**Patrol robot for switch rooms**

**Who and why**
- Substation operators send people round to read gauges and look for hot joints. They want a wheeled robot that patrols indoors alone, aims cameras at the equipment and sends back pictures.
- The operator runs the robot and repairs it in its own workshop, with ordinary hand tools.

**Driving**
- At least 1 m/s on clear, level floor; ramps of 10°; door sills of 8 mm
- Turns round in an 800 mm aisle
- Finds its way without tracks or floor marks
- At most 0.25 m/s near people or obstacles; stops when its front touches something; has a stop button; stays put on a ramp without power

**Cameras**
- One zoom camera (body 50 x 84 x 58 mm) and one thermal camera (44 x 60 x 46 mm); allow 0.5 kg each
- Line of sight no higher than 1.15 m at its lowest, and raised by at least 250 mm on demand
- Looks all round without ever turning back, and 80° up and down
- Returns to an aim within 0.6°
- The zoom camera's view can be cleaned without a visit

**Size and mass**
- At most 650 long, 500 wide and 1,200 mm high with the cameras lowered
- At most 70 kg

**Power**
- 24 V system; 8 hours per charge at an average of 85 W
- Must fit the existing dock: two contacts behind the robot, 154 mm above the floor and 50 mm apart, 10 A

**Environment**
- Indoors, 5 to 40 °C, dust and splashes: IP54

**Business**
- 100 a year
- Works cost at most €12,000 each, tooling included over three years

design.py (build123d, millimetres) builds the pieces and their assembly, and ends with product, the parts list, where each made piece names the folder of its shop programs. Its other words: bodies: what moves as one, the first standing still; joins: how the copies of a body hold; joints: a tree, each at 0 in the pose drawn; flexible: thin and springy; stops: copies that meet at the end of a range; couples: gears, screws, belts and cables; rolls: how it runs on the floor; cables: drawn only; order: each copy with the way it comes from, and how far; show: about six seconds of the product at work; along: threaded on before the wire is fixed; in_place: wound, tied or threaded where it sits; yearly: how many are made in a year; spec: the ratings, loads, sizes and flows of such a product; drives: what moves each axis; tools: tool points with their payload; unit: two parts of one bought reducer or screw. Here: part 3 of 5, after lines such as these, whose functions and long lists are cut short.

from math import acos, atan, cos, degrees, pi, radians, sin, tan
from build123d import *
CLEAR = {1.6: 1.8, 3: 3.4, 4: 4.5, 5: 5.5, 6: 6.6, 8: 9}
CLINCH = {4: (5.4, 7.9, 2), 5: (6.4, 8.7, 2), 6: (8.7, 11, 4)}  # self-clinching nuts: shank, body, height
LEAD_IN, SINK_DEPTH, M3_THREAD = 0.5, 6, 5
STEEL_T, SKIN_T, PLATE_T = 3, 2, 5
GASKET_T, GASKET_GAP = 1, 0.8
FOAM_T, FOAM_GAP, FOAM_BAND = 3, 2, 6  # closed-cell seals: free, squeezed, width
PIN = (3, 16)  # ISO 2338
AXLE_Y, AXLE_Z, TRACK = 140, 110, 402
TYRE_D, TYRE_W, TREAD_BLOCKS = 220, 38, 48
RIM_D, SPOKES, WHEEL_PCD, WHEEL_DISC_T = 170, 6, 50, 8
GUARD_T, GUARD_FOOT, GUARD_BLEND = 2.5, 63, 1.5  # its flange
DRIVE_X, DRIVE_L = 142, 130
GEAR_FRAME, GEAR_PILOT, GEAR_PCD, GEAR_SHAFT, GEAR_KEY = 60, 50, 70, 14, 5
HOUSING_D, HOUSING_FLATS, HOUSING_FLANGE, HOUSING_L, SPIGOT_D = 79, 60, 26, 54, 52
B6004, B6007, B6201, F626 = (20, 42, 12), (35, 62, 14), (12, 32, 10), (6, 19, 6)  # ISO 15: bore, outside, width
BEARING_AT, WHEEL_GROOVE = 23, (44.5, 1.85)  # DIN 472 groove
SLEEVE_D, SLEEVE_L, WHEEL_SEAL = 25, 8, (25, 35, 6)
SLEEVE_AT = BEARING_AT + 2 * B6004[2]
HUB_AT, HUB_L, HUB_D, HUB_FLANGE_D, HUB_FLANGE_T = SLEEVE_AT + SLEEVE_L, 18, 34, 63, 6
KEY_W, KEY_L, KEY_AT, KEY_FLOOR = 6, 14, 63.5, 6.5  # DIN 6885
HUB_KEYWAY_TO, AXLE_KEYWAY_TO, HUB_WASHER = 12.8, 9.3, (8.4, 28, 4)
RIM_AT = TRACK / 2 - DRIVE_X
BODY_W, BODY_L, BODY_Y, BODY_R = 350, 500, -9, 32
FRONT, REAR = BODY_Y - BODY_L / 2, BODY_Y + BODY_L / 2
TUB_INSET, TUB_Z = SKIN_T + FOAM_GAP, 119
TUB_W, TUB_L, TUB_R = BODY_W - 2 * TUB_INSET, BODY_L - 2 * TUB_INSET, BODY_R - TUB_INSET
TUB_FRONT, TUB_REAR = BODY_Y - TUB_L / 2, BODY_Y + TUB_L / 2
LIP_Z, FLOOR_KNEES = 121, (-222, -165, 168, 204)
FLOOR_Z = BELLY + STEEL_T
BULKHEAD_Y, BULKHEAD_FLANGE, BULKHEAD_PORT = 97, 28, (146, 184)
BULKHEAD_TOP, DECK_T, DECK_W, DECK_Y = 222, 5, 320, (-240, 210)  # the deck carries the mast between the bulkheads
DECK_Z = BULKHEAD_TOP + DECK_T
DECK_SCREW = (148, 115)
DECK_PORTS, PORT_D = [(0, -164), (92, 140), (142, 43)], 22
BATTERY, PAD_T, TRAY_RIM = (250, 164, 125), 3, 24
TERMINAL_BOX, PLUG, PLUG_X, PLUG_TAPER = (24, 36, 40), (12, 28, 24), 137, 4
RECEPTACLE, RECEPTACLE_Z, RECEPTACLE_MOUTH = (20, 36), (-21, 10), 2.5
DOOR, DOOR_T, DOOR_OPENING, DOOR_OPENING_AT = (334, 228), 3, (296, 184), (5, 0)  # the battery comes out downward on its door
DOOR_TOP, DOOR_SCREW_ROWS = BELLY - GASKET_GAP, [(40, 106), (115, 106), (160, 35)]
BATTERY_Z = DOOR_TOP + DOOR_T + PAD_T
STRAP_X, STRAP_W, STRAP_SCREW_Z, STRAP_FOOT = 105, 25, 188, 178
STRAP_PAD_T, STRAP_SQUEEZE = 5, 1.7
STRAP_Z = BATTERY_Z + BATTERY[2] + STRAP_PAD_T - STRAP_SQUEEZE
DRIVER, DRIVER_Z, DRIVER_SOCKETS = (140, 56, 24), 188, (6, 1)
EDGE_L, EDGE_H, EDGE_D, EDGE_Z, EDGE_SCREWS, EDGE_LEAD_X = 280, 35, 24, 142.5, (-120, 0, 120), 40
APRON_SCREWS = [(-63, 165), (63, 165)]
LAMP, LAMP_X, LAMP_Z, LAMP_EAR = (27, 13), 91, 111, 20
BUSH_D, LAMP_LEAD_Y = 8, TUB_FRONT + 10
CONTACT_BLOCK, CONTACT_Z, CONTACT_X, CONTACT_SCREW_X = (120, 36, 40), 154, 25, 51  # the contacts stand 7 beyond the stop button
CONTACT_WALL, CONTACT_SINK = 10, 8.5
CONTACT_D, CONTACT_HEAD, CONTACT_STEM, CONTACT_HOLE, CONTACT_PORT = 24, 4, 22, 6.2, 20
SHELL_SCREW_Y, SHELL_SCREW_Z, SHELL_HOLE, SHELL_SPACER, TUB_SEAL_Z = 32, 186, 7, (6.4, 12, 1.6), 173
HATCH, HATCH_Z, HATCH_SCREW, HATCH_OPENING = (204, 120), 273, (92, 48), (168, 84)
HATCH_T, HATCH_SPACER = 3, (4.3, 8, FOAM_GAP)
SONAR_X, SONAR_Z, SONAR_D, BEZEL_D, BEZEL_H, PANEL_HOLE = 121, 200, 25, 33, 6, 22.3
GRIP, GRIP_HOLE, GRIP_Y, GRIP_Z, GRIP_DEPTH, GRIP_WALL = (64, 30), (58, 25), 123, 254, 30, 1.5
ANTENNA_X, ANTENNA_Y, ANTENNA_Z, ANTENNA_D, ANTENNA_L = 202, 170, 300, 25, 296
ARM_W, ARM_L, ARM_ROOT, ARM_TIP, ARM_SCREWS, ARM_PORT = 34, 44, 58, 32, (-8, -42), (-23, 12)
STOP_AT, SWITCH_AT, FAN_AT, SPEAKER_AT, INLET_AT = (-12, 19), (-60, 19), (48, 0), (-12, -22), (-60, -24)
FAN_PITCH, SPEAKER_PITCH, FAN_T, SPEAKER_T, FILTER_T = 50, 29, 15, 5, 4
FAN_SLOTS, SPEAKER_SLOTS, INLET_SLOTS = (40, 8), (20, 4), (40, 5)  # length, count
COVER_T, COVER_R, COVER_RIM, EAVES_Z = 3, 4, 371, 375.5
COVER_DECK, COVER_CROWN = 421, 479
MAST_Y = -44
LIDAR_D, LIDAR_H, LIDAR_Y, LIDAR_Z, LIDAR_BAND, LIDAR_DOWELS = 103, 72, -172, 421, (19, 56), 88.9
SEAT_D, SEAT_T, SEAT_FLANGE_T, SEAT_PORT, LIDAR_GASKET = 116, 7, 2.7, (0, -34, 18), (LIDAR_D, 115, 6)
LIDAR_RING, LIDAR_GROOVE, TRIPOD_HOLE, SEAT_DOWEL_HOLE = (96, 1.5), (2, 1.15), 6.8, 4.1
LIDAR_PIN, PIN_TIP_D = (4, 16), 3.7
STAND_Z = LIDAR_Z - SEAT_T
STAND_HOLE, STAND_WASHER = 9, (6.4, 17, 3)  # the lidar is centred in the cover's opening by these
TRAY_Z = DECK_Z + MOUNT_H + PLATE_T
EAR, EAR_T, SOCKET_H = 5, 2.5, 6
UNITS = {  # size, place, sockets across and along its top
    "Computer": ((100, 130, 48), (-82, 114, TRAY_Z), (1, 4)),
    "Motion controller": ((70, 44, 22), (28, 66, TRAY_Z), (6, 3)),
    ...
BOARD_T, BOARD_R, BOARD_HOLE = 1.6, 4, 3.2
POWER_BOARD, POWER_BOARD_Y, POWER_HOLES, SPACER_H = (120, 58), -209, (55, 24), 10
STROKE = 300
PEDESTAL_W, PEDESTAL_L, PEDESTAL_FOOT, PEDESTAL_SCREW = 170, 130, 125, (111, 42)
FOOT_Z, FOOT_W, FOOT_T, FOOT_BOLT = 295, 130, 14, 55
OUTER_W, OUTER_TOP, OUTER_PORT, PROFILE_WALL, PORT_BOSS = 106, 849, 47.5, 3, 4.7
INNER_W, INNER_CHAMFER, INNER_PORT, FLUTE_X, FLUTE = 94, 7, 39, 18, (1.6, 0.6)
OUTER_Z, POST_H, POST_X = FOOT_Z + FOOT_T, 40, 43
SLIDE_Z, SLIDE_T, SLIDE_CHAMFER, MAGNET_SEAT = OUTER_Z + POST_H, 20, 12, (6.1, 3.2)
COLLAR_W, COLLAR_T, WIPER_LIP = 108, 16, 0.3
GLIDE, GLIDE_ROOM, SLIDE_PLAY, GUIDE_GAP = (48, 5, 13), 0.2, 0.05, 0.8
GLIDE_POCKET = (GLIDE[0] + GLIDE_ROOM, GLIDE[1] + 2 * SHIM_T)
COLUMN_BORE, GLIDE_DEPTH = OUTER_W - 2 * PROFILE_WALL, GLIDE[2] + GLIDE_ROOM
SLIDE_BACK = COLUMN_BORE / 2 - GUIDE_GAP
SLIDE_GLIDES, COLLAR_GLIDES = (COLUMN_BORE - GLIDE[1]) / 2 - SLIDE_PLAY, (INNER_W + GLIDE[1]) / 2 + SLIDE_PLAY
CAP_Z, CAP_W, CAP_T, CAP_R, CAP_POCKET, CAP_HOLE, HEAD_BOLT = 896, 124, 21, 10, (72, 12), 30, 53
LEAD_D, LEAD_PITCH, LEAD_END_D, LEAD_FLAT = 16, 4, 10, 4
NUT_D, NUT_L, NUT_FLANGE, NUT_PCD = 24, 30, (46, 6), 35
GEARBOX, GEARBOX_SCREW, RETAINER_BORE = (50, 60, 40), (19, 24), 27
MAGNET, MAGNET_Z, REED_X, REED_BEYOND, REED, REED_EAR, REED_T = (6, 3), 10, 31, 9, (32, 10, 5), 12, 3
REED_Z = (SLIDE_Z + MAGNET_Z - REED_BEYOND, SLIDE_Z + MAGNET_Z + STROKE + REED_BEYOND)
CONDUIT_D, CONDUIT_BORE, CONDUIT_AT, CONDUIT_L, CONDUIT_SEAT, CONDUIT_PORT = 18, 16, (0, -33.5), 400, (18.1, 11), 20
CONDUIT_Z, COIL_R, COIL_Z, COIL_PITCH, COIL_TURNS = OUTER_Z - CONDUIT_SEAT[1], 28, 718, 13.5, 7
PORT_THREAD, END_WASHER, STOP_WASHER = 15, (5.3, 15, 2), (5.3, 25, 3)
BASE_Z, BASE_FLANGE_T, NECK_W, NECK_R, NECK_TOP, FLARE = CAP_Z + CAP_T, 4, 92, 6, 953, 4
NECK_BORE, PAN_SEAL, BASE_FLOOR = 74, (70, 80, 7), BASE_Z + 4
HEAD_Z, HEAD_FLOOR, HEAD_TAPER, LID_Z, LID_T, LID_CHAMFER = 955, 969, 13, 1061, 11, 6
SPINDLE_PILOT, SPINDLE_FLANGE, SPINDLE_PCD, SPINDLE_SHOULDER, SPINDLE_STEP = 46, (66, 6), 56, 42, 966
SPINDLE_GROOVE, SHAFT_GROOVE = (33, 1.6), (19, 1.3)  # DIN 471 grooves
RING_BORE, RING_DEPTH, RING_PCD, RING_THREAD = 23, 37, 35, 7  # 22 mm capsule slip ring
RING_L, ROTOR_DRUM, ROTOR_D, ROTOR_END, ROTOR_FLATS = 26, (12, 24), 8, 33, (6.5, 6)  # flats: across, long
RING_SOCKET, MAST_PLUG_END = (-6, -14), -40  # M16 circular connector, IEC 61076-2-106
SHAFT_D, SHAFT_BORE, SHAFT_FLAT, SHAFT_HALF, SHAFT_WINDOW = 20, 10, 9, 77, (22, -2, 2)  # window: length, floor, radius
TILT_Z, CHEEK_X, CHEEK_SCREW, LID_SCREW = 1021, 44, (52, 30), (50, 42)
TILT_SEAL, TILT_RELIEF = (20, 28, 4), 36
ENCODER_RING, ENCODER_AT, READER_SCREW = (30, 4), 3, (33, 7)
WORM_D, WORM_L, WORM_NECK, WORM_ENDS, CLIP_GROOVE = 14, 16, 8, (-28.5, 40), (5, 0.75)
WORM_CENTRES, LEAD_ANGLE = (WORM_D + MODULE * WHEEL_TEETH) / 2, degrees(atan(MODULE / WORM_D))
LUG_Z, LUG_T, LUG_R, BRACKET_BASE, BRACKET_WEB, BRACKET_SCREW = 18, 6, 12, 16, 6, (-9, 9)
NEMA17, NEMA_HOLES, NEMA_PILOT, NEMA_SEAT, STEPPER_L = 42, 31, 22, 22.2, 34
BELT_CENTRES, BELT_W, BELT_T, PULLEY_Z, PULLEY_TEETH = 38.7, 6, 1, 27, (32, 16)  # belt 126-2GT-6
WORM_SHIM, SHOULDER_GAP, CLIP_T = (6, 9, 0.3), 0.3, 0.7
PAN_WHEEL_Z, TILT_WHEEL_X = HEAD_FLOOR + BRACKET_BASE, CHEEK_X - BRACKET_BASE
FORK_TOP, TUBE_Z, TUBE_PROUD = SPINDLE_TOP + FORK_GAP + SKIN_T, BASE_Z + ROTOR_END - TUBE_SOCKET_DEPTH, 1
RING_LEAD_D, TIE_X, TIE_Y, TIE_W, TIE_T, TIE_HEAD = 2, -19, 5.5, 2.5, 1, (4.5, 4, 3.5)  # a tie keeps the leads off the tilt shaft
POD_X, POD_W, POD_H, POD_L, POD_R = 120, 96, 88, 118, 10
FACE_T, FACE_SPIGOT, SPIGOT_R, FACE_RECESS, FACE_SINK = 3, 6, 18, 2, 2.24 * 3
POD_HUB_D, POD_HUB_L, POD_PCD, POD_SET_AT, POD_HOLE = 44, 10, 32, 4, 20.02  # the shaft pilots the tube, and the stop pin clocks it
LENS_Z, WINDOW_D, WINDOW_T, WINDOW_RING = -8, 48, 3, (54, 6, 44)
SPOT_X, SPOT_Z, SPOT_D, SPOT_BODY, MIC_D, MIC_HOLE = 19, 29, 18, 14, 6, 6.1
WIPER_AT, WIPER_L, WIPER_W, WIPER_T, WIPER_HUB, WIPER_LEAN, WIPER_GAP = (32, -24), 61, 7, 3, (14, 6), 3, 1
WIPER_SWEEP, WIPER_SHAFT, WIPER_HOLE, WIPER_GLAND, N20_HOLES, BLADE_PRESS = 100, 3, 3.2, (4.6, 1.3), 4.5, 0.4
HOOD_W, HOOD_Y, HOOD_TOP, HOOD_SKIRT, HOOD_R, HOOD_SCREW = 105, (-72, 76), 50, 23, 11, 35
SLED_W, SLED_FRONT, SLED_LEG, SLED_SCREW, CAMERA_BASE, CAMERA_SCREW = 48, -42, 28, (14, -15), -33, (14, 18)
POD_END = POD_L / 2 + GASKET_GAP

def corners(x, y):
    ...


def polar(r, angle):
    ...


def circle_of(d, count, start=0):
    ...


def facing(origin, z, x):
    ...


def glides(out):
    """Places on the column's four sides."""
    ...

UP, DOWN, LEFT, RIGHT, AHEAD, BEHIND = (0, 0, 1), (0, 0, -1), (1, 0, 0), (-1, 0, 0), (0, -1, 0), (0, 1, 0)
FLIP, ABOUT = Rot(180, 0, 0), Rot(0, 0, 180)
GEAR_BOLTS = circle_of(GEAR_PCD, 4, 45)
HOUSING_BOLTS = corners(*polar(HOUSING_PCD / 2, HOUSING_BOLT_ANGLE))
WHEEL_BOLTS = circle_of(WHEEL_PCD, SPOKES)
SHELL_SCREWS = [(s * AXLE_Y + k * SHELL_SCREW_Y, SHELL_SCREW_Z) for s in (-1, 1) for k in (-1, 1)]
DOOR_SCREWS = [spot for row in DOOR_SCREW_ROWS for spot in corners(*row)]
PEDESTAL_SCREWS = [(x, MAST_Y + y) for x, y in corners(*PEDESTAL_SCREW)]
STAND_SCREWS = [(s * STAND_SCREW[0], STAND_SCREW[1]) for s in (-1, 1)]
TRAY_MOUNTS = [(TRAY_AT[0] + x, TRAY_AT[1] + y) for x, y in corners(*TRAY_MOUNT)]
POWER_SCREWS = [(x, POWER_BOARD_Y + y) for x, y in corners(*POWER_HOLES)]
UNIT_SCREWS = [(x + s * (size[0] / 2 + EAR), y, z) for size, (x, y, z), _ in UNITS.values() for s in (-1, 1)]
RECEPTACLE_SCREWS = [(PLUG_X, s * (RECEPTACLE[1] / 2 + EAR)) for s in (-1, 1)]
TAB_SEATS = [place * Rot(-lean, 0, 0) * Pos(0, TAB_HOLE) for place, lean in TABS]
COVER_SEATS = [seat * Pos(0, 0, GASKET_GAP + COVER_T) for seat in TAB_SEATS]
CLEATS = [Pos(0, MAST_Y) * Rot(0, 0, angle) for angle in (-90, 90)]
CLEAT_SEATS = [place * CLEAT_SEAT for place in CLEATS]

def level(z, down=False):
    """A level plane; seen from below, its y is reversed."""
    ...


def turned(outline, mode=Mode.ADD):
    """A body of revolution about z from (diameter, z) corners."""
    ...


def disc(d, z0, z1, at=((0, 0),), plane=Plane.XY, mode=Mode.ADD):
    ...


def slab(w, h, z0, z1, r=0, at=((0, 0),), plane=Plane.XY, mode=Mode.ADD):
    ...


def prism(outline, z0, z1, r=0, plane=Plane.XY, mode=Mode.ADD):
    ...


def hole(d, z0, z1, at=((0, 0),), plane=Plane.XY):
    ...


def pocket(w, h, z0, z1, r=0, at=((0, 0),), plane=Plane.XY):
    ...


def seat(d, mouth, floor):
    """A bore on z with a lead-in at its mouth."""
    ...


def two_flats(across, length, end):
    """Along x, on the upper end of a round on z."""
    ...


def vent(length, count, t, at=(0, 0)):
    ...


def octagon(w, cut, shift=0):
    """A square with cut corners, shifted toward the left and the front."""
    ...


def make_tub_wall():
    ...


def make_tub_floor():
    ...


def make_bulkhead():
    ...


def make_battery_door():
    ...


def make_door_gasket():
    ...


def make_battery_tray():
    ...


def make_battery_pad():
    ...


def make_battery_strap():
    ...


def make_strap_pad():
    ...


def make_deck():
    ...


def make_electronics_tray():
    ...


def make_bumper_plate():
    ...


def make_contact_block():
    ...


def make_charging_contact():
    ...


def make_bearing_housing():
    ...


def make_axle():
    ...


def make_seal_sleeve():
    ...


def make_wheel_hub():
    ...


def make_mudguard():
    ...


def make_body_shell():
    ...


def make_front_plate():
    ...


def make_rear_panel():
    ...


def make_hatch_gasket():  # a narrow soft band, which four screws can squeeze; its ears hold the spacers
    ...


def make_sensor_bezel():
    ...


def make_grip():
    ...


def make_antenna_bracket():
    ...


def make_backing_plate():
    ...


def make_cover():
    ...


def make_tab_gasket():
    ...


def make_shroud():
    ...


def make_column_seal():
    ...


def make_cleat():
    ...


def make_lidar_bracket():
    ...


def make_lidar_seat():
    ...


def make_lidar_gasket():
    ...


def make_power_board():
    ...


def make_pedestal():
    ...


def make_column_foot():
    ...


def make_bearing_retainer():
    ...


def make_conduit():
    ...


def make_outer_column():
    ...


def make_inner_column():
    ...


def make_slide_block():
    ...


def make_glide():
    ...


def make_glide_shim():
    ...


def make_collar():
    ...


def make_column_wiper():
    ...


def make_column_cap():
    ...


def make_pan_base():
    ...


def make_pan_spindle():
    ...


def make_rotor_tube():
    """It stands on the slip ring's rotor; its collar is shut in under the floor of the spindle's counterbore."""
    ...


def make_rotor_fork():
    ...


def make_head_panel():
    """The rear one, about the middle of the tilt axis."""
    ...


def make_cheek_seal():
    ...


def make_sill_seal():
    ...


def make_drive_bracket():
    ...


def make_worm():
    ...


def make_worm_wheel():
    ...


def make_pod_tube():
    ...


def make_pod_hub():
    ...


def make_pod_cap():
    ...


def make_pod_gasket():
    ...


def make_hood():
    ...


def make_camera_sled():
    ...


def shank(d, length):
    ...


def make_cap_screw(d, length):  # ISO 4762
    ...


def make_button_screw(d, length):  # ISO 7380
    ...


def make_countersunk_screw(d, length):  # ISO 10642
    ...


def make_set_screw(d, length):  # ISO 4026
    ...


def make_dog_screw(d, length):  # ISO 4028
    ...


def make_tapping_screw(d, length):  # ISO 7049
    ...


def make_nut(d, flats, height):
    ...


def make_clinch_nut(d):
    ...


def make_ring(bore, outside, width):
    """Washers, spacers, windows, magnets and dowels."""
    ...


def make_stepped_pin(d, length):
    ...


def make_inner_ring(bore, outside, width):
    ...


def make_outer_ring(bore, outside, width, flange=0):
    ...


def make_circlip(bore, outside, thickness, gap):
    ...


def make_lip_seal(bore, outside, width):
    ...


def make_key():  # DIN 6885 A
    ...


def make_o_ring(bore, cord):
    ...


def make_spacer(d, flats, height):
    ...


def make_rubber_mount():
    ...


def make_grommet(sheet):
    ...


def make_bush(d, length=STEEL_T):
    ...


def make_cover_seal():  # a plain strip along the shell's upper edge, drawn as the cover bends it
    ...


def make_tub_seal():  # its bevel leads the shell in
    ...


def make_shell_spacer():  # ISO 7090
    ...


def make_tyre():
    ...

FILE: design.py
def make_rim():
    half, back = TYRE_W / 2 - 3, HUB_AT + HUB_FLANGE_T - RIM_AT
    side = [(RIM_D - 8, half - 2), (RIM_D, half - 2), (RIM_D, half), (RIM_D - 12, half), (RIM_D - 22, half - 5)]
    with BuildPart() as rim:
        turned(side + [(d, -z) for d, z in reversed(side)])
        with BuildSketch(mode=Mode.PRIVATE) as windows:
            Circle(RIM_D / 2 - 14)
            Circle(HUB_FLANGE_D / 2 + 2, mode=Mode.SUBTRACT)
            with PolarLocations(RIM_D / 4, SPOKES, 30):
                Rectangle(RIM_D / 2, 20, mode=Mode.SUBTRACT)
            offset(amount=-6)
            offset(amount=6)
        with BuildSketch(level(back)):
            Circle(RIM_D / 2 - 8)
            add(windows.sketch, mode=Mode.SUBTRACT)
        extrude(amount=WHEEL_DISC_T)
        seat(HUB_D, back, half)
        hole(CLEAR[5], back, half, WHEEL_BOLTS)
    return rim.part


def make_gearmotor():
    with BuildPart() as motor:
        turned([(0, 3), (GEAR_PILOT - 1, 3), (GEAR_PILOT - 0.03, 2.5), (GEAR_PILOT - 0.03, 0), (GEAR_FRAME - 1, 0), (GEAR_FRAME - 1, -54), (GEAR_FRAME - 4, -54),
                (GEAR_FRAME - 4, -56), (GEAR_FRAME, -56), (GEAR_FRAME, -98), (GEAR_FRAME - 4, -98), (GEAR_FRAME - 4, -120), (44, -120), (44, -DRIVE_L), (0, -DRIVE_L)])
        slab(GEAR_FRAME, GEAR_FRAME, -12, 0, 6)
        slab(30, 12, -94, -74, 2, [(0, GEAR_FRAME / 2)])
        hole(5, -12, 0, GEAR_BOLTS)
        hole(17.2, -20, 3)
    return motor.part


def make_gearmotor_shaft():
    with BuildPart() as shaft:
        turned([(0, -19.9), (17, -19.9), (17, 3.5), (GEAR_SHAFT - 0.02, 3.5), (GEAR_SHAFT - 0.02, 20.5), (GEAR_SHAFT - 1, 21), (0, 21)])
        with BuildSketch(Plane.YZ), Locations((0, 13)):
            SlotOverall(14, GEAR_KEY - 0.02, rotation=90)
        extrude(amount=AXLE_KEYWAY_TO - 0.3)
    return shaft.part


def sockets(size, grid):
    return [(size[0] * ((i + 0.5) / grid[0] - 0.5), size[1] * ((j + 0.5) / grid[1] - 0.5)) for j in range(grid[1]) for i in range(grid[0])]


def make_unit(size, grid, fins=0):
    """A cased unit with two ears and keyed sockets on its top."""
    w, d, h = size
    with BuildPart() as unit:
        slab(w, d, 0, h, 3)
        chamfer(unit.edges().group_by(Axis.Z)[-1], 1)
        slab(w + 4 * EAR, min(d - 8, 40), 0, EAR_T, 3)
        hole(CLEAR[3], 0, EAR_T, [(s * (w / 2 + EAR), 0) for s in (-1, 1)])
        slab(10, 9, h, h + SOCKET_H, at=sockets(size, grid))
        if fins:
            pocket(3, d, h - 8, h, at=[(s * (12 + 6 * k), 0) for s in (-1, 1) for k in range(fins)])
    return unit.part


def make_battery():
    top = BATTERY[2]
    with BuildPart() as battery:
        slab(*BATTERY[:2], 0, top, 8)
        chamfer(battery.edges().group_by(Axis.Z)[-1], 2)
        slab(*TERMINAL_BOX[:2], top - TERMINAL_BOX[2], top, 3, [((BATTERY[0] + TERMINAL_BOX[0]) / 2 - 2, 0)])
        slab(*PLUG[:2], top, top + PLUG[2], at=[(PLUG_X, 0)])
        chamfer(battery.edges().group_by(Axis.Z)[-1], PLUG_TAPER)
    return battery.part


def make_battery_socket():  # its insert floats 2 each way; it is drawn in one with its frame
    low, high = RECEPTACLE_Z
    with BuildPart() as body:
        slab(*RECEPTACLE, low, high, 2, [(PLUG_X, 0)])
        pocket(*PLUG[:2], low, low + PLUG[2], at=[(PLUG_X, 0)])
        chamfer(body.faces().sort_by(Axis.Z)[0].inner_wires()[0].edges(), RECEPTACLE_MOUTH)
        with BuildSketch(), Locations((PLUG_X, 0)):
            RectangleRounded(RECEPTACLE[0], RECEPTACLE[1] + 4 * EAR, 3)
            Rectangle(*PLUG[:2], mode=Mode.SUBTRACT)
        extrude(amount=EAR_T)
        hole(CLEAR[3], 0, EAR_T, RECEPTACLE_SCREWS)
        disc(12, high, high + SOCKET_H, [(PLUG_X, y) for _, y in sockets(RECEPTACLE, (1, 2))])
    return body.part


def make_safety_edge():
    with BuildPart() as edge:
        slab(EDGE_L, EDGE_H, 0, EDGE_D)
        fillet(edge.edges().filter_by(Axis.X).group_by(Axis.Z)[-1], 11)
        fillet(edge.edges().filter_by(lambda e: abs(e.center().X) > EDGE_L / 2 - 1 and e.center().Z > 1), 2)
        hole(4, 0, 9, [(x, 0) for x in EDGE_SCREWS])
    return edge.part


def make_lamp():
    with BuildPart() as lamp:
        slab(*LAMP, -16, PLATE_T + 1, 3)
        slab(2 * LAMP_EAR + 8, LAMP[1] - 2, -3, 0, 3)
        hole(CLEAR[3], -3, 0, [(-LAMP_EAR, 0), (LAMP_EAR, 0)])
    return lamp.part


def make_sonar():
    with BuildPart() as sonar:
        turned([(0, -14), (22, -14), (22, BEZEL_H - 2), (SONAR_D, BEZEL_H - 2), (SONAR_D, BEZEL_H), (SONAR_D - 2, BEZEL_H + 1), (16, BEZEL_H + 1), (16, BEZEL_H + 0.5), (0, BEZEL_H + 0.5)])
    return sonar.part

def make_stop_button():
    with BuildPart() as button:
        turned([(0, -34), (20, -34), (20, -14), (22, -14), (22, 0), (30, 0), (30, 7), (20, 7), (20, 15), (40, 15), (40, 21), (32, 26), (14, 28), (0, 28)])
    return button.part


def make_main_switch():
    with BuildPart() as switch:
        turned([(0, -34), (20, -34), (20, -14), (22, -14), (22, 0), (36, 0), (36, 5), (30, 9), (0, 9)])
        slab(8, 30, 9, 22, 3)
    return switch.part


def make_fan():
    with BuildPart() as fan:
        slab(60, 60, -FAN_T, 0, 4)
        hole(57, -FAN_T, 0)
        disc(26, -FAN_T, -1)
        slab(58, 4, -FAN_T, 2 - FAN_T)
        slab(4, 58, -FAN_T, 2 - FAN_T)
        with Locations((0, 0, -7)), PolarLocations(19, 7):
            Box(16, 13, 1, rotation=(35, 0, 0))
        hole(4.3, -FAN_T, 0, corners(FAN_PITCH / 2, FAN_PITCH / 2))
    return fan.part


def make_filter(w, h, slots, pitch=0):  # the mat inside the grille isn't drawn
    with BuildPart() as grille:
        slab(w, h, 0, FILTER_T, 3)
        vent(*slots, FILTER_T)
        if pitch:
            hole(CLEAR[4], 0, FILTER_T, corners(pitch / 2, pitch / 2))
    return grille.part


def make_speaker():
    with BuildPart() as speaker:
        slab(36, 36, -SPEAKER_T, 0, 3)
        turned([(0, -16), (20, -16), (20, -10), (32, -SPEAKER_T), (0, -SPEAKER_T)])
        turned([(0, -4), (10, -4), (30, 0), (0, 0)], Mode.SUBTRACT)
        hole(CLEAR[3], -SPEAKER_T, 0, corners(SPEAKER_PITCH / 2, SPEAKER_PITCH / 2))
    return speaker.part


def make_antenna():
    with BuildPart() as antenna:
        turned([*shank(16, 10), (16, 0), (ANTENNA_D - 2, 0), (ANTENNA_D - 2, 28), (ANTENNA_D, 28), (ANTENNA_D, ANTENNA_L), (0, ANTENNA_L)])
        fillet(antenna.edges().sort_by(Axis.Z)[-1], 5)
    return antenna.part


def make_lidar():
    low, high = LIDAR_BAND
    with BuildPart() as lidar:
        turned([(0, 0), (LIDAR_D, 0), (LIDAR_D, low), (LIDAR_D - 8, low), (LIDAR_D - 8, high), (LIDAR_D, high), (LIDAR_D, LIDAR_H), (0, LIDAR_H)])
        fillet(lidar.edges().sort_by(Axis.Z)[-1], 2)
        hole(6.35, 0, 10)
        hole(4.05, 0, 6, [(s * LIDAR_DOWELS / 2, 0) for s in (-1, 1)])
    return lidar.part


def make_lift_gearmotor():
    with BuildPart() as motor:
        slab(*GEARBOX[:2], -GEARBOX[2], 0, 4)
        disc(42, GEARBOX[0] / 2 - 8, PEDESTAL_W / 2 - 9, [(14, -32)], Plane.YZ)
        hole(16.2, -GEARBOX[2], 0)
        hole(4, -10, 0, corners(*GEARBOX_SCREW))
    return motor.part


def flatted(d, z0, z1, flat, mode=Mode.ADD):
    """A round on z with a flat toward +x."""
    with BuildSketch(level(z0)) as section:
        Circle(d / 2)
        with Locations((flat + d / 2, 0)):
            Rectangle(d, d, mode=Mode.SUBTRACT)
    extrude(section.sketch, z1 - z0, mode=mode)


def make_lift_output():
    with BuildPart() as output:
        disc(16, -GEARBOX[2] - 1, FOOT_T - B6201[2])
        flatted(LEAD_END_D + 0.04, -GEARBOX[2] - 1, FOOT_T, LEAD_FLAT + 0.02, Mode.SUBTRACT)
    return output.part


LEAD_TOP = SLIDE_Z + NUT_L + STROKE - FOOT_Z


def make_lead_screw():
    with BuildPart() as screw:
        disc(LEAD_D, FOOT_T, LEAD_TOP)
        disc(B6201[0], FOOT_T - B6201[2] + 0.5, FOOT_T)
        flatted(LEAD_END_D, -GEARBOX[2], FOOT_T, LEAD_FLAT)
        hole(5, -GEARBOX[2], 14 - GEARBOX[2])
        hole(5, LEAD_TOP - 14, LEAD_TOP)
    return screw.part


def make_lead_nut():
    with BuildPart() as nut:
        disc(NUT_D, 0, NUT_L)
        disc(NUT_FLANGE[0], -NUT_FLANGE[1], 0)
        hole(LEAD_D + 0.1, -NUT_FLANGE[1], NUT_L)
        hole(CLEAR[5], -NUT_FLANGE[1], 0, circle_of(NUT_PCD, 4, 45))
    return nut.part


def make_reed_switch():
    with BuildPart() as switch:
        slab(*REED[:2], 0, REED_T, 2)
        slab(REED[0] / 2, REED[1], 0, REED[2])
        hole(CLEAR[3], 0, REED_T, [(-REED_EAR, 0), (REED_EAR, 0)])
    return switch.part


def make_slip_ring():
    with BuildPart() as ring:
        turned([(0, RING_SOCKET[1]), (16, RING_SOCKET[1]), (16, RING_SOCKET[0]), (22, RING_SOCKET[0]), (22, -2.5), (44, -2.5), (44, 0), (22, 0), (22, RING_L), (0, RING_L)])
        hole(ROTOR_DRUM[0] + 0.1, 0, ROTOR_DRUM[1] + 0.1)
        hole(ROTOR_D + 0.1, 0, RING_L)
        hole(CLEAR[3], -3, 0, circle_of(RING_PCD, 3))
    return ring.part


def make_slip_ring_rotor():
    with BuildPart() as rotor:
        disc(ROTOR_DRUM[0], 0, ROTOR_DRUM[1])
        disc(ROTOR_D, 0, ROTOR_END)
        two_flats(*ROTOR_FLATS, ROTOR_END)
    return rotor.part


def make_cable_tie():
    """Through the fork, whose top is z = 0, and round the leads that lie on it."""
    w, h, middle = 2 * TIE_Y - TIE_T, SKIN_T + RING_LEAD_D, [(0, (RING_LEAD_D - SKIN_T) / 2)]
    with BuildPart() as tie:
        slab(w + 2 * TIE_T, h + 2 * TIE_T, -TIE_W / 2, TIE_W / 2, 1.5 * TIE_T, middle, Plane.YZ)
        pocket(w, h, -TIE_W / 2, TIE_W / 2, TIE_T / 2, middle, Plane.YZ)
        slab(*TIE_HEAD[:2], RING_LEAD_D, RING_LEAD_D + TIE_HEAD[2], at=[(0, TIE_Y)])
    return tie.part


def make_mast_plug():
    with BuildPart() as plug:
        turned([(0, MAST_PLUG_END), (15, MAST_PLUG_END), (19, MAST_PLUG_END + 8), (19, RING_SOCKET[0]), (0, RING_SOCKET[0])])
        hole(16, *RING_SOCKET[::-1])
    return plug.part


def make_encoder_reader():
    with BuildPart() as reader:
        slab(16, 8, 2, 8, at=[(ENCODER_RING[0] / 2 + 8.5, 0)])
        slab(8, 2 * READER_SCREW[1] + 7, 0, 3, 1, [(READER_SCREW[0], 0)])
        hole(CLEAR[3], 0, 3, [(READER_SCREW[0], s * READER_SCREW[1]) for s in (-1, 1)])
    return reader.part


def make_stepper():
    with BuildPart() as motor:
        prism(octagon(NEMA17, 4), -STEPPER_L, 0)
        disc(NEMA_PILOT, 0, 2)
        hole(5.1, -20, 2)
        hole(3, -6, 0, corners(NEMA_HOLES / 2, NEMA_HOLES / 2))
    return motor.part


def make_stepper_shaft():
    with BuildPart() as shaft:
        disc(5, -19.9, 7)
        flatted(5, 7, 22, 2)
    return shaft.part


def pulley_d(teeth):
    return round(2 * teeth / pi - 0.5, 2)


def make_pulley(teeth, bore):
    d = pulley_d(teeth)
    with BuildPart() as pulley:
        turned([(bore, 0), (14, 0), (14, 5), (d + 3, 5), (d + 3, 5.6), (d, 5.6), (d, 12.4), (d + 3, 12.4), (d + 3, 13), (bore, 13)])
        hole(3, 0, 8, [(0, 2.7)], Plane.YZ)
    return pulley.part


def make_belt():
    with BuildPart() as belt:
        with BuildSketch():
            for more, mode in ((BELT_T, Mode.ADD), (0, Mode.SUBTRACT)):
                big, small = (pulley_d(teeth) / 2 + more for teeth in PULLEY_TEETH)
                angle = degrees(acos((big - small) / BELT_CENTRES))
                (x0, y0), (x1, y1) = polar(big, angle), polar(small, angle)
                with BuildLine():
                    ThreePointArc((x0, y0), (-big, 0), (x0, -y0))
                    Line((x0, -y0), (BELT_CENTRES + x1, -y1))
                    ThreePointArc((BELT_CENTRES + x1, -y1), (BELT_CENTRES + small, 0), (BELT_CENTRES + x1, y1))
                    Line((BELT_CENTRES + x1, y1), (x0, y0))
                make_face(mode=mode)
        extrude(amount=BELT_W)
    return belt.part


def make_camera(size, lens_d, lens_l):
    w, length, h = size
    with BuildPart() as camera:
        slab(w, h, -length / 2, length / 2, 3, [(0, CAMERA_BASE + h / 2)], Plane.XZ)
        disc(lens_d, length / 2, length / 2 + lens_l, [(0, LENS_Z)], Plane.XZ)
        hole(lens_d - 5, length / 2 + lens_l - 1.5, length / 2 + lens_l, [(0, LENS_Z)], Plane.XZ)
        hole(3, CAMERA_BASE, CAMERA_BASE + 6, corners(*CAMERA_SCREW))
    return camera.part


def make_spot_lamp():
    with BuildPart() as lamp:
        turned([(0, 0), (SPOT_D - 0.2, 0), (SPOT_D - 0.2, -2), (SPOT_BODY - 0.2, -2), (SPOT_BODY - 0.2, -11), (0, -11)])
    return lamp.part


def make_wiper_motor():
    with BuildPart() as motor:
        slab(10, 12, -9, 0)
        slab(10, 12, -32, -9, 3)
        hole(3.1, -8, 0)
        hole(1.6, -4, 0, [(0, -N20_HOLES), (0, N20_HOLES)])
    return motor.part


def make_wiper_shaft():
    with BuildPart() as shaft:
        disc(WIPER_SHAFT - 0.02, -7.9, FACE_SPIGOT + FACE_T)
        flatted(WIPER_SHAFT - 0.02, 0, FACE_SPIGOT + FACE_T + WIPER_GAP + WIPER_HUB[1], 1)
    return shaft.part


# ---- Places
WHEEL_NAMES = ["front left", "rear left", "front right", "rear right"]
SIDES = (1, -1)  # left, right
WHEELS = [facing((s * DRIVE_X, k * AXLE_Y, AXLE_Z), (s, 0, 0), (0, s, 0)) for s in SIDES for k in (-1, 1)]
FLANKS = [facing((s * BODY_W / 2, 0, 0), (s, 0, 0), (0, s, 0)) for s in SIDES]
WALL_AT, SHELL_AT = TUB_W / 2 - DRIVE_X, BODY_W / 2 - DRIVE_X
BULKHEADS = [facing((0, -BULKHEAD_Y, 0), AHEAD, LEFT), facing((0, BULKHEAD_Y, 0), BEHIND, RIGHT)]
NOSE, TAIL = facing((0, TUB_FRONT, 0), AHEAD, LEFT), facing((0, TUB_REAR, CONTACT_Z), BEHIND, RIGHT)
HATCHES = [facing((0, FRONT, HATCH_Z), AHEAD, LEFT), facing((0, REAR, HATCH_Z), BEHIND, RIGHT)]
PANEL = HATCHES[1] * Pos(0, 0, FOAM_GAP)
SONARS = [facing((s * SONAR_X, FRONT, SONAR_Z), AHEAD, LEFT) for s in SIDES]
SONARS += [facing((s * SONAR_X, REAR, SONAR_Z), BEHIND, RIGHT) for s in SIDES]  # for backing onto the dock
SQUEEZE, FOAM_SQUEEZE = Pos(0, 0, (GASKET_GAP - GASKET_T) / 2), Pos(0, 0, (FOAM_GAP - FOAM_T) / 2)
MAST = Pos(0, MAST_Y, 0)
FOOT, SLIDE = MAST * Pos(0, 0, FOOT_Z), MAST * Pos(0, 0, SLIDE_Z)
REEDS = [facing((REED_X, MAST_Y + OUTER_W / 2, z), BEHIND, UP) for z in REED_Z]
CHEEKS = [facing((s * CHEEK_X, MAST_Y, TILT_Z), (s, 0, 0), (0, s, 0)) for s in SIDES]
HEAD_ENDS = [MAST * ABOUT, MAST]  # front, rear
TILT_AXIS = facing((0, MAST_Y, TILT_Z), LEFT, UP)
WORMS = [facing((0, MAST_Y - WORM_CENTRES, PAN_WHEEL_Z), RIGHT, UP), facing((TILT_WHEEL_X, MAST_Y + WORM_CENTRES, TILT_Z), UP, RIGHT)]
STEPPERS = [w * Pos(BELT_CENTRES, 0, LUG_Z) for w in WORMS]
WORM_WHEELS = [MAST * Pos(0, 0, PAN_WHEEL_Z), facing((TILT_WHEEL_X, MAST_Y, TILT_Z), LEFT, BEHIND)]
ENCODERS = [facing((0, MAST_Y, HEAD_FLOOR), UP, BEHIND), TILT_AXIS * Pos(0, 0, -CHEEK_X)]
PODS = [Pos(s * POD_X, MAST_Y, TILT_Z) for s in SIDES]
POD_HUBS = [c * Pos(0, 0, POD_X - POD_W / 2 - POD_HUB_L - CHEEK_X) for c in CHEEKS]
ZOOM, THERMAL = FACES = [p * facing((0, -POD_END, 0), AHEAD, LEFT) for p in PODS]
CAPS = [p * facing((0, POD_END, 0), BEHIND, RIGHT) for p in PODS]
WIPER = ZOOM * Pos(*WIPER_AT, FACE_T + WIPER_GAP) * Rot(0, 0, WIPER_LEAN)
TO_X, TO_Y = Rot(0, 90, 0), Rot(-90, 0, 0)

if __name__ == "__main__":
    cap_m4x10, cap_m4x12, cap_m5x14, cap_m5x16 = (make_cap_screw(*size) for size in ((4, 10), (4, 12), (5, 14), (5, 16)))
    button_m3x6, button_m3x10, button_m4x10, button_m5x10 = (make_button_screw(*size) for size in ((3, 6), (3, 10), (4, 10), (5, 10)))
    cap_m4x16, cap_m4x25, cap_m5x20, cap_m5x25, cap_m5x40, cap_m6x16, cap_m6x20, cap_m8x16, cap_m16x10 = (
        make_cap_screw(*size) for size in ((4, 16), (4, 25), (5, 20), (5, 25), (5, 40), (6, 16), (6, 20), (8, 16), (1.6, 10)))
    button_m4x16, button_m4x30, button_m5x25, button_m6x16, button_m8x16 = (make_button_screw(*size) for size in ((4, 16), (4, 30), (5, 25), (6, 16), (8, 16)))
    button_m3x12, button_m5x12 = make_button_screw(3, 12), make_button_screw(5, 12)
    sunk_m3x10, sunk_m4x10, sunk_m4x12 = (make_countersunk_screw(*size) for size in ((3, 10), (4, 10), (4, 12)))
    set_m3x4, set_m4x6 = make_set_screw(3, 4), make_set_screw(4, 6)
    dog_m5x12, tapping = make_dog_screw(5, 12), make_tapping_screw(2.9, 13)
    stand_washer, sealing_washer, tab_gasket = make_ring(*STAND_WASHER), make_ring(4, 9, GASKET_T), make_tab_gasket()
    shell_spacer, hatch_spacer, cleat, pin = make_shell_spacer(), make_ring(*HATCH_SPACER), make_cleat(), make_ring(0, *PIN)
    clinch_m4, clinch_m5, clinch_m6 = (make_clinch_nut(d) for d in CLINCH)
    nut_m3, nut_m4, nut_m6, nut_m22 = (make_nut(*size) for size in ((3, 5.5, 2.4), (4, 7, 3.2), (6, 10, 5.2), (22, 27, 4)))
    inner_6004, outer_6004, inner_6007, outer_6007 = make_inner_ring(*B6004), make_outer_ring(*B6004), make_inner_ring(*B6007), make_outer_ring(*B6007)
    inner_626, outer_626 = make_inner_ring(*F626), make_outer_ring(*F626, flange=22)
    bulkhead, strap, strap_pad, contact, driver, lamp = make_bulkhead(), make_battery_strap(), make_strap_pad(), make_charging_contact(), make_unit(DRIVER, DRIVER_SOCKETS), make_lamp()
    housing, axle, sleeve, hub, key, guard = make_bearing_housing(), make_axle(), make_seal_sleeve(), make_wheel_hub(), make_key(), make_mudguard()
    wheel_clip, wheel_seal, hub_washer = make_circlip(37, WHEEL_GROOVE[0], 1.75, 10), make_lip_seal(*WHEEL_SEAL), make_ring(*HUB_WASHER)
    tyre, rim, gearmotor, gear_shaft = make_tyre(), make_rim(), make_gearmotor(), make_gearmotor_shaft()
    grommet, mount, spacer, post, reed = make_grommet(DECK_T), make_rubber_mount(), make_spacer(3, 5.5, SPACER_H), make_spacer(5, 8, POST_H), make_reed_switch()
    bezel, sonar, grip, arm, antenna, hatch_gasket = make_sensor_bezel(), make_sonar(), make_grip(), make_antenna_bracket(), make_antenna(), make_hatch_gasket()
    bush, glide, antenna_bush, backing = make_bush(BUSH_D), make_glide(), make_bush(ARM_PORT[1], PLATE_T + SKIN_T), make_backing_plate()
    units = {name: make_unit(size, grid, 6 * (name == "Computer")) for name, (size, _, grid) in UNITS.items()}
    bracket, worm, worm_wheel, stepper, stepper_shaft, belt = make_drive_bracket(), make_worm(), make_worm_wheel(), make_stepper(), make_stepper_shaft(), make_belt()
    big_pulley, small_pulley, e_clip = make_pulley(PULLEY_TEETH[0], F626[0]), make_pulley(PULLEY_TEETH[1], 5), make_circlip(CLIP_GROOVE[0], 11, CLIP_T, 4.1)
    shaft_clip, tilt_seal, code_ring, reader = make_circlip(SHAFT_GROOVE[0], 23, 1.2, 3), make_lip_seal(*TILT_SEAL), make_ring(SHAFT_D + 0.05, *ENCODER_RING), make_encoder_reader()
    panel, pod_tube, pod_hub, pod_cap, pod_gasket = make_head_panel(), make_pod_tube(), make_pod_hub(), make_pod_cap(), make_pod_gasket()
    cheek_seal, sill_seal, shim, worm_shim = make_cheek_seal(), make_sill_seal(), make_glide_shim(), make_ring(*WORM_SHIM)
    hood, hood_spacer, sled, spot_lamp = make_hood(), make_ring(3.2, 12, HOOD_TOP - SKIN_T - POD_H / 2), make_camera_sled(), make_spot_lamp()

    assembly = Compound(children=[
        Location() * make_tub_wall(),  # Tub wall-1
        Location() * make_tub_floor(),  # Tub floor-1
        *[turn * bulkhead for turn in (ABOUT, Location())],  # Bulkhead
        *[Pos(x, y, BULKHEAD_TOP - STEEL_T) * FLIP * clinch_m6 for x, y in corners(*DECK_SCREW)],  # Bulkhead nut
        *[Pos(0, y, z) * f * Pos(0, 0, -TUB_INSET - STEEL_T) * FLIP * clinch_m5 for f in FLANKS for y, z in SHELL_SCREWS],  # Shell nut
        *[NOSE * Pos(x, z, -STEEL_T) * FLIP * clinch_m5 for x, z in APRON_SCREWS],  # Bumper nut
        *[TAIL * Pos(s * CONTACT_SCREW_X, 0, -STEEL_T) * FLIP * clinch_m4 for s in SIDES],  # Contact block nut
        *[Pos(x, y, FLOOR_Z) * clinch_m4 for x, y in DOOR_SCREWS],  # Door nut
        Pos(BULKHEAD_PORT[0], BULKHEAD_Y - STEEL_T, BULKHEAD_PORT[1]) * TO_Y * make_grommet(STEEL_T),  # Bulkhead grommet-1
        *[w * housing for w in WHEELS],  # Bearing housing
        *[w * axle for w in WHEELS],  # Axle
        *[w * Pos(0, 0, BEARING_AT + k * B6004[2]) * inner_6004 for w in WHEELS for k in (0, 1)],  # Wheel bearing inner
        *[w * Pos(0, 0, BEARING_AT + k * B6004[2]) * outer_6004 for w in WHEELS for k in (0, 1)],  # Wheel bearing outer
        *[w * Pos(0, 0, BEARING_AT) * FLIP * wheel_clip for w in WHEELS],  # Housing circlip
        *[w * Pos(0, 0, HOUSING_L - WHEEL_SEAL[2]) * wheel_seal for w in WHEELS],  # Axle seal
        *[w * Pos(0, 0, SLEEVE_AT) * sleeve for w in WHEELS],  # Seal sleeve
        *[w * Pos(KEY_FLOOR, 0, KEY_AT) * key for w in WHEELS],  # Key
        *[w * Pos(0, 0, HUB_AT) * hub for w in WHEELS],  # Wheel hub
        *[w * Pos(0, 0, HUB_AT + HUB_L) * hub_washer for w in WHEELS],  # Hub washer
        *[w * Pos(0, 0, HUB_AT + HUB_L + HUB_WASHER[2]) * button_m8x16 for w in WHEELS],  # Hub screw
        *[w * Pos(0, 0, RIM_AT) * rim for w in WHEELS],  # Rim
        *[w * Pos(0, 0, RIM_AT) * tyre for w in WHEELS],  # Tyre
        *[w * Pos(x, y, HUB_AT + HUB_FLANGE_T + WHEEL_DISC_T) * cap_m5x14 for w in WHEELS for x, y in WHEEL_BOLTS],  # Wheel screw
        *[w * Pos(x, y, WALL_AT) * button_m6x16 for w in WHEELS for x, y in HOUSING_BOLTS],  # Housing screw
        *[w * gearmotor for w in WHEELS],  # Gearmotor
        *[w * gear_shaft for w in WHEELS],  # Gearmotor shaft
        *[w * Pos(x, y, WALL_AT) * cap_m5x40 for w in WHEELS for x, y in GEAR_BOLTS],  # Gearmotor screw
        *[b * Pos(0, DRIVER_Z) * driver for b in BULKHEADS],  # Servo driver
        *[b * Pos(s * (DRIVER[0] / 2 + EAR), DRIVER_Z, EAR_T) * button_m3x6 for b in BULKHEADS for s in SIDES],  # Driver screw
        Pos(0, 0, DOOR_TOP - DOOR_T) * make_battery_door(),  # Battery door-1
        Pos(0, 0, DOOR_TOP) * SQUEEZE * make_door_gasket(),  # Door gasket-1
        *[Pos(x, y, DOOR_TOP - DOOR_T) * FLIP * sunk_m4x10 for x, y in DOOR_SCREWS],  # Door screw
        Pos(0, 0, DOOR_TOP) * make_battery_tray(),  # Battery tray-1
        Pos(0, 0, DOOR_TOP + DOOR_T) * make_battery_pad(),  # Battery pad-1
        Pos(0, 0, BATTERY_Z) * make_battery(),  # Battery-1
        *[Pos(s * STRAP_X, 0, 0) * strap for s in SIDES],  # Battery strap
        *[Pos(s * STRAP_X, 0, STRAP_Z - STRAP_PAD_T) * strap_pad for s in SIDES],  # Strap pad
        *[Pos(s * STRAP_X, 0, 0) * b * Pos(0, STRAP_SCREW_Z, -2 * STEEL_T) * FLIP * clinch_m5 for s in SIDES for b in BULKHEADS],  # Strap nut
        *[b * Pos(s * STRAP_X, STRAP_SCREW_Z) * button_m5x10 for b in BULKHEADS for s in SIDES],  # Strap screw
        TAIL * make_contact_block(),  # Contact block-1
        *[TAIL * Pos(s * CONTACT_X, 0, CONTACT_BLOCK[2]) * FLIP * contact for s in SIDES],  # Charging contact
        *[TAIL * Pos(s * CONTACT_X, 0, CONTACT_BLOCK[2] - CONTACT_WALL) * FLIP * nut_m6 for s in SIDES],  # Contact nut
        *[TAIL * Pos(s * CONTACT_SCREW_X, 0, CONTACT_WALL) * button_m4x16 for s in SIDES],  # Contact block screw
        *[Pos(s * LAMP_X, LAMP_LEAD_Y, LIP_Z + STEEL_T) * bush for s in SIDES],  # Cable bush
        NOSE * Pos(EDGE_LEAD_X, EDGE_Z, -STEEL_T) * FLIP * make_bush(BUSH_D, STEEL_T + PLATE_T),  # Bumper bush-1
        *[facing((s * CONTACT_X, TUB_REAR - STEEL_T, CONTACT_Z), AHEAD, LEFT) * make_bush(CONTACT_PORT) for s in SIDES],  # Contact bush
        NOSE * make_bumper_plate(),  # Bumper plate-1
        NOSE * Pos(0, EDGE_Z, PLATE_T) * make_safety_edge(),  # Safety edge-1
        *[NOSE * Pos(x, EDGE_Z) * FLIP * sunk_m4x12 for x in EDGE_SCREWS],  # Edge screw
        *[NOSE * Pos(s * LAMP_X, LAMP_Z) * lamp for s in SIDES],  # Headlamp
        *[NOSE * Pos(s * LAMP_X + k * LAMP_EAR, LAMP_Z, -3) * FLIP * button_m3x6 for s in SIDES for k in SIDES],  # Headlamp screw
        *[NOSE * Pos(x, z, PLATE_T) * button_m5x10 for x, z in APRON_SCREWS],  # Bumper screw
        Pos(0, 0, BULKHEAD_TOP) * make_deck(),  # Deck-1
        *[Pos(x, y, BULKHEAD_TOP) * FLIP * clinch_m6 for x, y in PEDESTAL_SCREWS + STAND_SCREWS],  # Deck nut
        *[Pos(x, y, BULKHEAD_TOP) * FLIP * clinch_m4 for x, y in TRAY_MOUNTS],  # Mount nut
        *[Pos(x, y, BULKHEAD_TOP) * grommet for x, y in DECK_PORTS],  # Grommet
        *[Pos(x, y, DECK_Z) * button_m6x16 for x, y in corners(*DECK_SCREW)],  # Deck screw
        Pos(0, 0, DECK_Z) * make_battery_socket(),  # Battery socket-1
        *[Pos(x, y, DECK_Z + EAR_T) * button_m3x6 for x, y in RECEPTACLE_SCREWS],  # Battery socket screw
        *[Pos(x, y, DECK_Z) * mount for x, y in TRAY_MOUNTS],  # Rubber mount
        Pos(0, 0, TRAY_Z - PLATE_T) * make_electronics_tray(),  # Electronics tray-1
        *[Pos(x, y, TRAY_Z) * button_m4x10 for x, y in TRAY_MOUNTS],  # Tray screw
        Pos(UNITS["Computer"][1]) * units["Computer"],  # Computer-1
        Pos(UNITS["Motion controller"][1]) * units["Motion controller"],  # Motion controller-1
        Pos(UNITS["Ethernet switch"][1]) * units["Ethernet switch"],  # Ethernet switch-1
        Pos(UNITS["Radio"][1]) * units["Radio"],  # Radio-1
        Pos(UNITS["Converter"][1]) * units["Converter"],  # Converter-1
        Pos(UNITS["Safety relay"][1]) * units["Safety relay"],  # Safety relay-1
        Pos(UNITS["Inertial unit"][1]) * units["Inertial unit"],  # Inertial unit-1
        Pos(UNITS["Lift driver"][1]) * units["Lift driver"],  # Lift driver-1
        Pos(UNITS["Fuse holder"][1]) * units["Fuse holder"],  # Fuse holder-1
        Pos(UNITS["Charging diode"][1]) * units["Charging diode"],  # Charging diode-1
        Pos(UNITS["Contactor"][1]) * units["Contactor"],  # Contactor-1
        *[Pos(x, y, z + EAR_T) * button_m3x6 for x, y, z in UNIT_SCREWS],  # Unit screw
        *[Pos(x, y, DECK_Z) * spacer for x, y in POWER_SCREWS],  # Board spacer
        Pos(0, POWER_BOARD_Y, DECK_Z + SPACER_H) * make_power_board(),  # Power board-1
        *[Pos(x, y, DECK_Z + SPACER_H + BOARD_T) * button_m3x6 for x, y in POWER_SCREWS],  # Power board screw
        Location() * make_lidar_bracket(),  # Lidar bracket-1
        Pos(LIDAR_DOWELS / 2, LIDAR_Y, STAND_Z - PLATE_T) * make_ring(0, *LIDAR_PIN),  # Dowel-1
        Pos(-LIDAR_DOWELS / 2, LIDAR_Y, STAND_Z - PLATE_T) * make_stepped_pin(*LIDAR_PIN),  # Stepped pin-1
        Pos(0, LIDAR_Y, STAND_Z) * make_lidar_seat(),  # Lidar seat-1
        Pos(0, LIDAR_Y, LIDAR_Z - LIDAR_GROOVE[1] / 2) * make_o_ring(*LIDAR_RING),  # Lidar O-ring-1
        Pos(0, LIDAR_Y, STAND_Z + SEAT_FLANGE_T) * make_lidar_gasket(),  # Lidar gasket-1
        Pos(0, LIDAR_Y, LIDAR_Z) * make_lidar(),  # Lidar-1
        Pos(0, LIDAR_Y, LIDAR_Z + LIDAR_BAND[0]) * make_ring(LIDAR_D - 8, LIDAR_D - 2, LIDAR_BAND[1] - LIDAR_BAND[0]),  # Lidar window-1
        Pos(0, LIDAR_Y, STAND_Z - PLATE_T) * FLIP * make_cap_screw(6.35, 19.05),  # Lidar screw-1
        *[Pos(x, y, DECK_Z + PLATE_T) * stand_washer for x, y in STAND_SCREWS],  # Lidar bracket washer
        *[Pos(x, y, DECK_Z + PLATE_T + STAND_WASHER[2]) * cap_m6x20 for x, y in STAND_SCREWS],  # Lidar bracket screw
        MAST * make_pedestal(),  # Pedestal-1
        *[Pos(x, y, DECK_Z + PLATE_T) * cap_m6x16 for x, y in PEDESTAL_SCREWS],  # Pedestal screw
        FOOT * make_column_foot(),  # Column foot-1
        *[FOOT * Pos(x, y, -PLATE_T) * FLIP * cap_m8x16 for x, y in corners(FOOT_BOLT, FOOT_BOLT)],  # Foot screw
        FOOT * Pos(0, 0, FOOT_T - B6201[2]) * make_inner_ring(*B6201),  # Lift bearing inner-1
        FOOT * Pos(0, 0, FOOT_T - B6201[2]) * make_outer_ring(*B6201),  # Lift bearing outer-1
        FOOT * Pos(0, 0, FOOT_T) * make_bearing_retainer(),  # Bearing retainer-1
        FOOT * make_lift_gearmotor(),  # Lift gearmotor-1
        FOOT * make_lift_output(),  # Lift output-1
        *[FOOT * Pos(x, y, FOOT_T + STEEL_T) * cap_m4x25 for x, y in corners(*GEARBOX_SCREW)],  # Retainer screw
        *[FOOT * Pos(s * POST_X, 0, FOOT_T) * post for s in SIDES],  # Stop post
        FOOT * make_lead_screw(),  # Lead screw-1
        SLIDE * make_lead_nut(),  # Lead nut-1
        FOOT * Pos(0, 0, -GEARBOX[2] - 1) * FLIP * make_ring(*END_WASHER),  # End washer-1

        FOOT * Pos(0, 0, -GEARBOX[2] - 1 - END_WASHER[2]) * FLIP * cap_m5x14,  # End screw-1
        FOOT * Pos(0, 0, LEAD_TOP) * make_ring(*STOP_WASHER),  # Stop washer-1
        FOOT * Pos(0, 0, LEAD_TOP + STOP_WASHER[2]) * cap_m5x14,  # End screw-2
        SLIDE * make_slide_block(),  # Slide block-1
        SLIDE * Pos(REED_X, SLIDE_BACK - MAGNET_SEAT[1], MAGNET_Z) * TO_Y * make_ring(0, *MAGNET),  # Magnet-1
        *[SLIDE * Pos(0, 0, SLIDE_T - GLIDE_DEPTH) * place * glide for place in glides(SLIDE_GLIDES)],  # Slide glide
        *[SLIDE * place * Pos(0, -GLIDE_POCKET[1] / 2, SLIDE_T - GLIDE_DEPTH + GLIDE[2] / 2) * TO_Y * shim for place in glides(SLIDE_GLIDES)],  # Slide shim
        MAST * Pos(*CONDUIT_AT, CONDUIT_Z) * make_conduit(),  # Conduit-1
        MAST * Pos(*CONDUIT_AT, CONDUIT_Z + CONDUIT_L) * make_bush(CONDUIT_BORE, 10),  # Mast bush-1
        *[SLIDE * Pos(x, y, -NUT_FLANGE[1]) * FLIP * cap_m5x20 for x, y in circle_of(NUT_PCD, 4, 45)],  # Lead nut screw
        SLIDE * Pos(0, 0, SLIDE_T) * make_inner_column(),  # Inner column-1
        *[SLIDE * Pos(x, y, SINK_DEPTH) * FLIP * cap_m5x25 for x, y in corners(INNER_PORT, INNER_PORT)],  # Slide screw
        FOOT * Pos(0, 0, FOOT_T) * make_outer_column(),  # Outer column-1
        *[FOOT * Pos(x, y, SINK_DEPTH) * FLIP * cap_m5x20 for x, y in corners(OUTER_PORT, OUTER_PORT)],  # Column screw
        MAST * Pos(0, 0, OUTER_TOP) * SQUEEZE * make_column_wiper(),  # Column wiper-1
        MAST * Pos(0, 0, OUTER_TOP + GASKET_GAP) * make_collar(),  # Collar-1
        *[MAST * Pos(x, y, OUTER_TOP + GASKET_GAP + COLLAR_T) * button_m5x25 for x, y in corners(OUTER_PORT, OUTER_PORT)],  # Collar screw
        *[MAST * Pos(0, 0, OUTER_TOP + GASKET_GAP + GLIDE_ROOM) * place * glide for place in glides(COLLAR_GLIDES)],  # Collar glide
        *[MAST * place * Pos(0, GLIDE[1] / 2, OUTER_TOP + GASKET_GAP + GLIDE_ROOM + GLIDE[2] / 2) * TO_Y * shim for place in glides(COLLAR_GLIDES)],  # Collar shim
        *[r * reed for r in REEDS],  # Reed switch
        *[r * Pos(s * REED_EAR, 0, REED_T) * button_m3x6 for r in REEDS for s in SIDES],  # Reed screw
        Pos(0, BODY_Y, TUB_SEAL_Z) * make_tub_seal(),  # Tub seal-1
        *[Pos(0, y, z) * f * Pos(0, 0, -TUB_INSET) * shell_spacer for f in FLANKS for y, z in SHELL_SCREWS],  # Shell spacer
        Location() * make_body_shell(),  # Body shell-1
        *[t * Pos(0, 0, -SKIN_T) * FLIP * clinch_m4 for t in TAB_SEATS],  # Tab nut
        *[h * Pos(x, y, -SKIN_T) * FLIP * clinch_m4 for h in HATCHES for x, y in corners(*HATCH_SCREW)],  # Hatch nut
        *[place * bezel for place in SONARS],  # Sensor bezel
        *[place * sonar for place in SONARS],  # Ultrasonic sensor
        *[place * Pos(0, 0, -SKIN_T) * FLIP * nut_m22 for place in SONARS],  # Sensor nut
        *[Pos(0, BODY_Y + k * GRIP_Y, GRIP_Z) * f * grip for f in FLANKS for k in (-1, 1)],  # Grip
        *[Pos(s * BODY_W / 2, ANTENNA_Y, ANTENNA_Z) * Rot(0, 0, 90 - 90 * s) * arm for s in SIDES],  # Antenna bracket
        *[Pos(0, ANTENNA_Y, ANTENNA_Z) * f * Pos(0, 0, -SKIN_T - PLATE_T) * backing for f in FLANKS],  # Backing plate
        *[Pos(0, ANTENNA_Y, ANTENNA_Z + z) * f * Pos(0, 0, -SKIN_T - PLATE_T) * FLIP * button_m4x16 for f in FLANKS for z in ARM_SCREWS],  # Antenna bracket screw
        *[Pos(0, ANTENNA_Y, ANTENNA_Z + ARM_PORT[0]) * f * Pos(0, 0, -SKIN_T - PLATE_T) * FLIP * antenna_bush for f in FLANKS],  # Antenna bush
        *[Pos(s * ANTENNA_X, ANTENNA_Y, ANTENNA_Z) * antenna for s in SIDES],  # Antenna
        *[w * Pos(0, 0, SHELL_AT) * guard for w in WHEELS],  # Mudguard
        *[Pos(0, y, z) * f * Pos(0, 0, GUARD_T) * button_m5x12 for f in FLANKS for y, z in SHELL_SCREWS],  # Shell screw
        *[h * FOAM_SQUEEZE * hatch_gasket for h in HATCHES],  # Hatch gasket
        *[h * Pos(x, y) * hatch_spacer for h in HATCHES for x, y in corners(*HATCH_SCREW)],  # Hatch spacer
        HATCHES[0] * Pos(0, 0, FOAM_GAP) * make_front_plate(),  # Front plate-1
        PANEL * make_rear_panel(),  # Rear panel-1
        *[h * Pos(x, y, FOAM_GAP + HATCH_T) * button_m4x10 for h in HATCHES for x, y in corners(*HATCH_SCREW)],  # Hatch screw
        PANEL * Pos(*STOP_AT, HATCH_T) * make_stop_button(),  # Stop button-1
        PANEL * Pos(*SWITCH_AT, HATCH_T) * make_main_switch(),  # Main switch-1
        *[PANEL * Pos(*spot) * FLIP * nut_m22 for spot in (STOP_AT, SWITCH_AT)],  # Panel nut
        PANEL * Pos(*FAN_AT) * make_fan(),  # Fan-1
        PANEL * Pos(*FAN_AT, HATCH_T) * make_filter(60, 60, FAN_SLOTS, FAN_PITCH),  # Fan filter-1
        PANEL * Pos(*INLET_AT, HATCH_T) * make_filter(46, 33, INLET_SLOTS),  # Inlet filter-1
        *[PANEL * Pos(*FAN_AT) * Pos(x, y, HATCH_T + FILTER_T) * button_m4x30 for x, y in corners(FAN_PITCH / 2, FAN_PITCH / 2)],  # Fan screw
        *[PANEL * Pos(*FAN_AT) * Pos(x, y, -FAN_T) * FLIP * nut_m4 for x, y in corners(FAN_PITCH / 2, FAN_PITCH / 2)],  # Fan nut
        PANEL * Pos(*SPEAKER_AT) * make_speaker(),  # Speaker-1
        *[PANEL * Pos(*SPEAKER_AT) * Pos(x, y, HATCH_T) * button_m3x12 for x, y in corners(SPEAKER_PITCH / 2, SPEAKER_PITCH / 2)],  # Speaker screw
        *[PANEL * Pos(*SPEAKER_AT) * Pos(x, y, -SPEAKER_T) * FLIP * nut_m3 for x, y in corners(SPEAKER_PITCH / 2, SPEAKER_PITCH / 2)],  # Speaker nut
        Location() * make_cover_seal(),  # Cover seal-1
        *[t * SQUEEZE * tab_gasket for t in TAB_SEATS],  # Tab gasket
        Location() * make_cover(),  # Cover-1
        *[t * SQUEEZE * sealing_washer for t in COVER_SEATS],  # Sealing washer
        *[t * Pos(0, 0, GASKET_GAP) * button_m4x10 for t in COVER_SEATS],  # Cover screw
        MAST * Pos(0, 0, COVER_CROWN + COVER_T) * make_column_seal(),  # Column seal-1
        *[place * cleat for place in CLEATS],  # Cleat
        Location() * make_shroud(),  # Shroud-1
        *[place * tapping for place in CLEAT_SEATS],  # Shroud screw
        MAST * Pos(0, 0, CAP_Z) * make_column_cap(),  # Column cap-1
        *[MAST * Pos(x, y, BASE_Z - SINK_DEPTH) * cap_m5x25 for x, y in corners(INNER_PORT, INNER_PORT)],  # Column cap screw
        MAST * make_pan_base(),  # Pan base-1
        *[MAST * Pos(x, y, BASE_Z + BASE_FLANGE_T) * cap_m5x16 for x, y in corners(HEAD_BOLT, HEAD_BOLT)],  # Head screw
        MAST * Pos(0, 0, NECK_TOP - PAN_SEAL[2]) * make_lip_seal(*PAN_SEAL),  # Pan seal-1
        MAST * make_pan_spindle(),  # Pan spindle-1
        *[MAST * Pos(x, y, BASE_Z) * FLIP * cap_m4x10 for x, y in circle_of(SPINDLE_PCD, 4, 45)],  # Spindle screw
        MAST * Pos(0, 0, BASE_Z) * make_slip_ring(),  # Slip ring-1
        MAST * Pos(0, 0, BASE_Z) * make_slip_ring_rotor(),  # Slip ring rotor-1
        MAST * Pos(0, 0, TUBE_Z) * make_rotor_tube(),  # Rotor tube-1
        MAST * make_rotor_fork(),  # Rotor fork-1
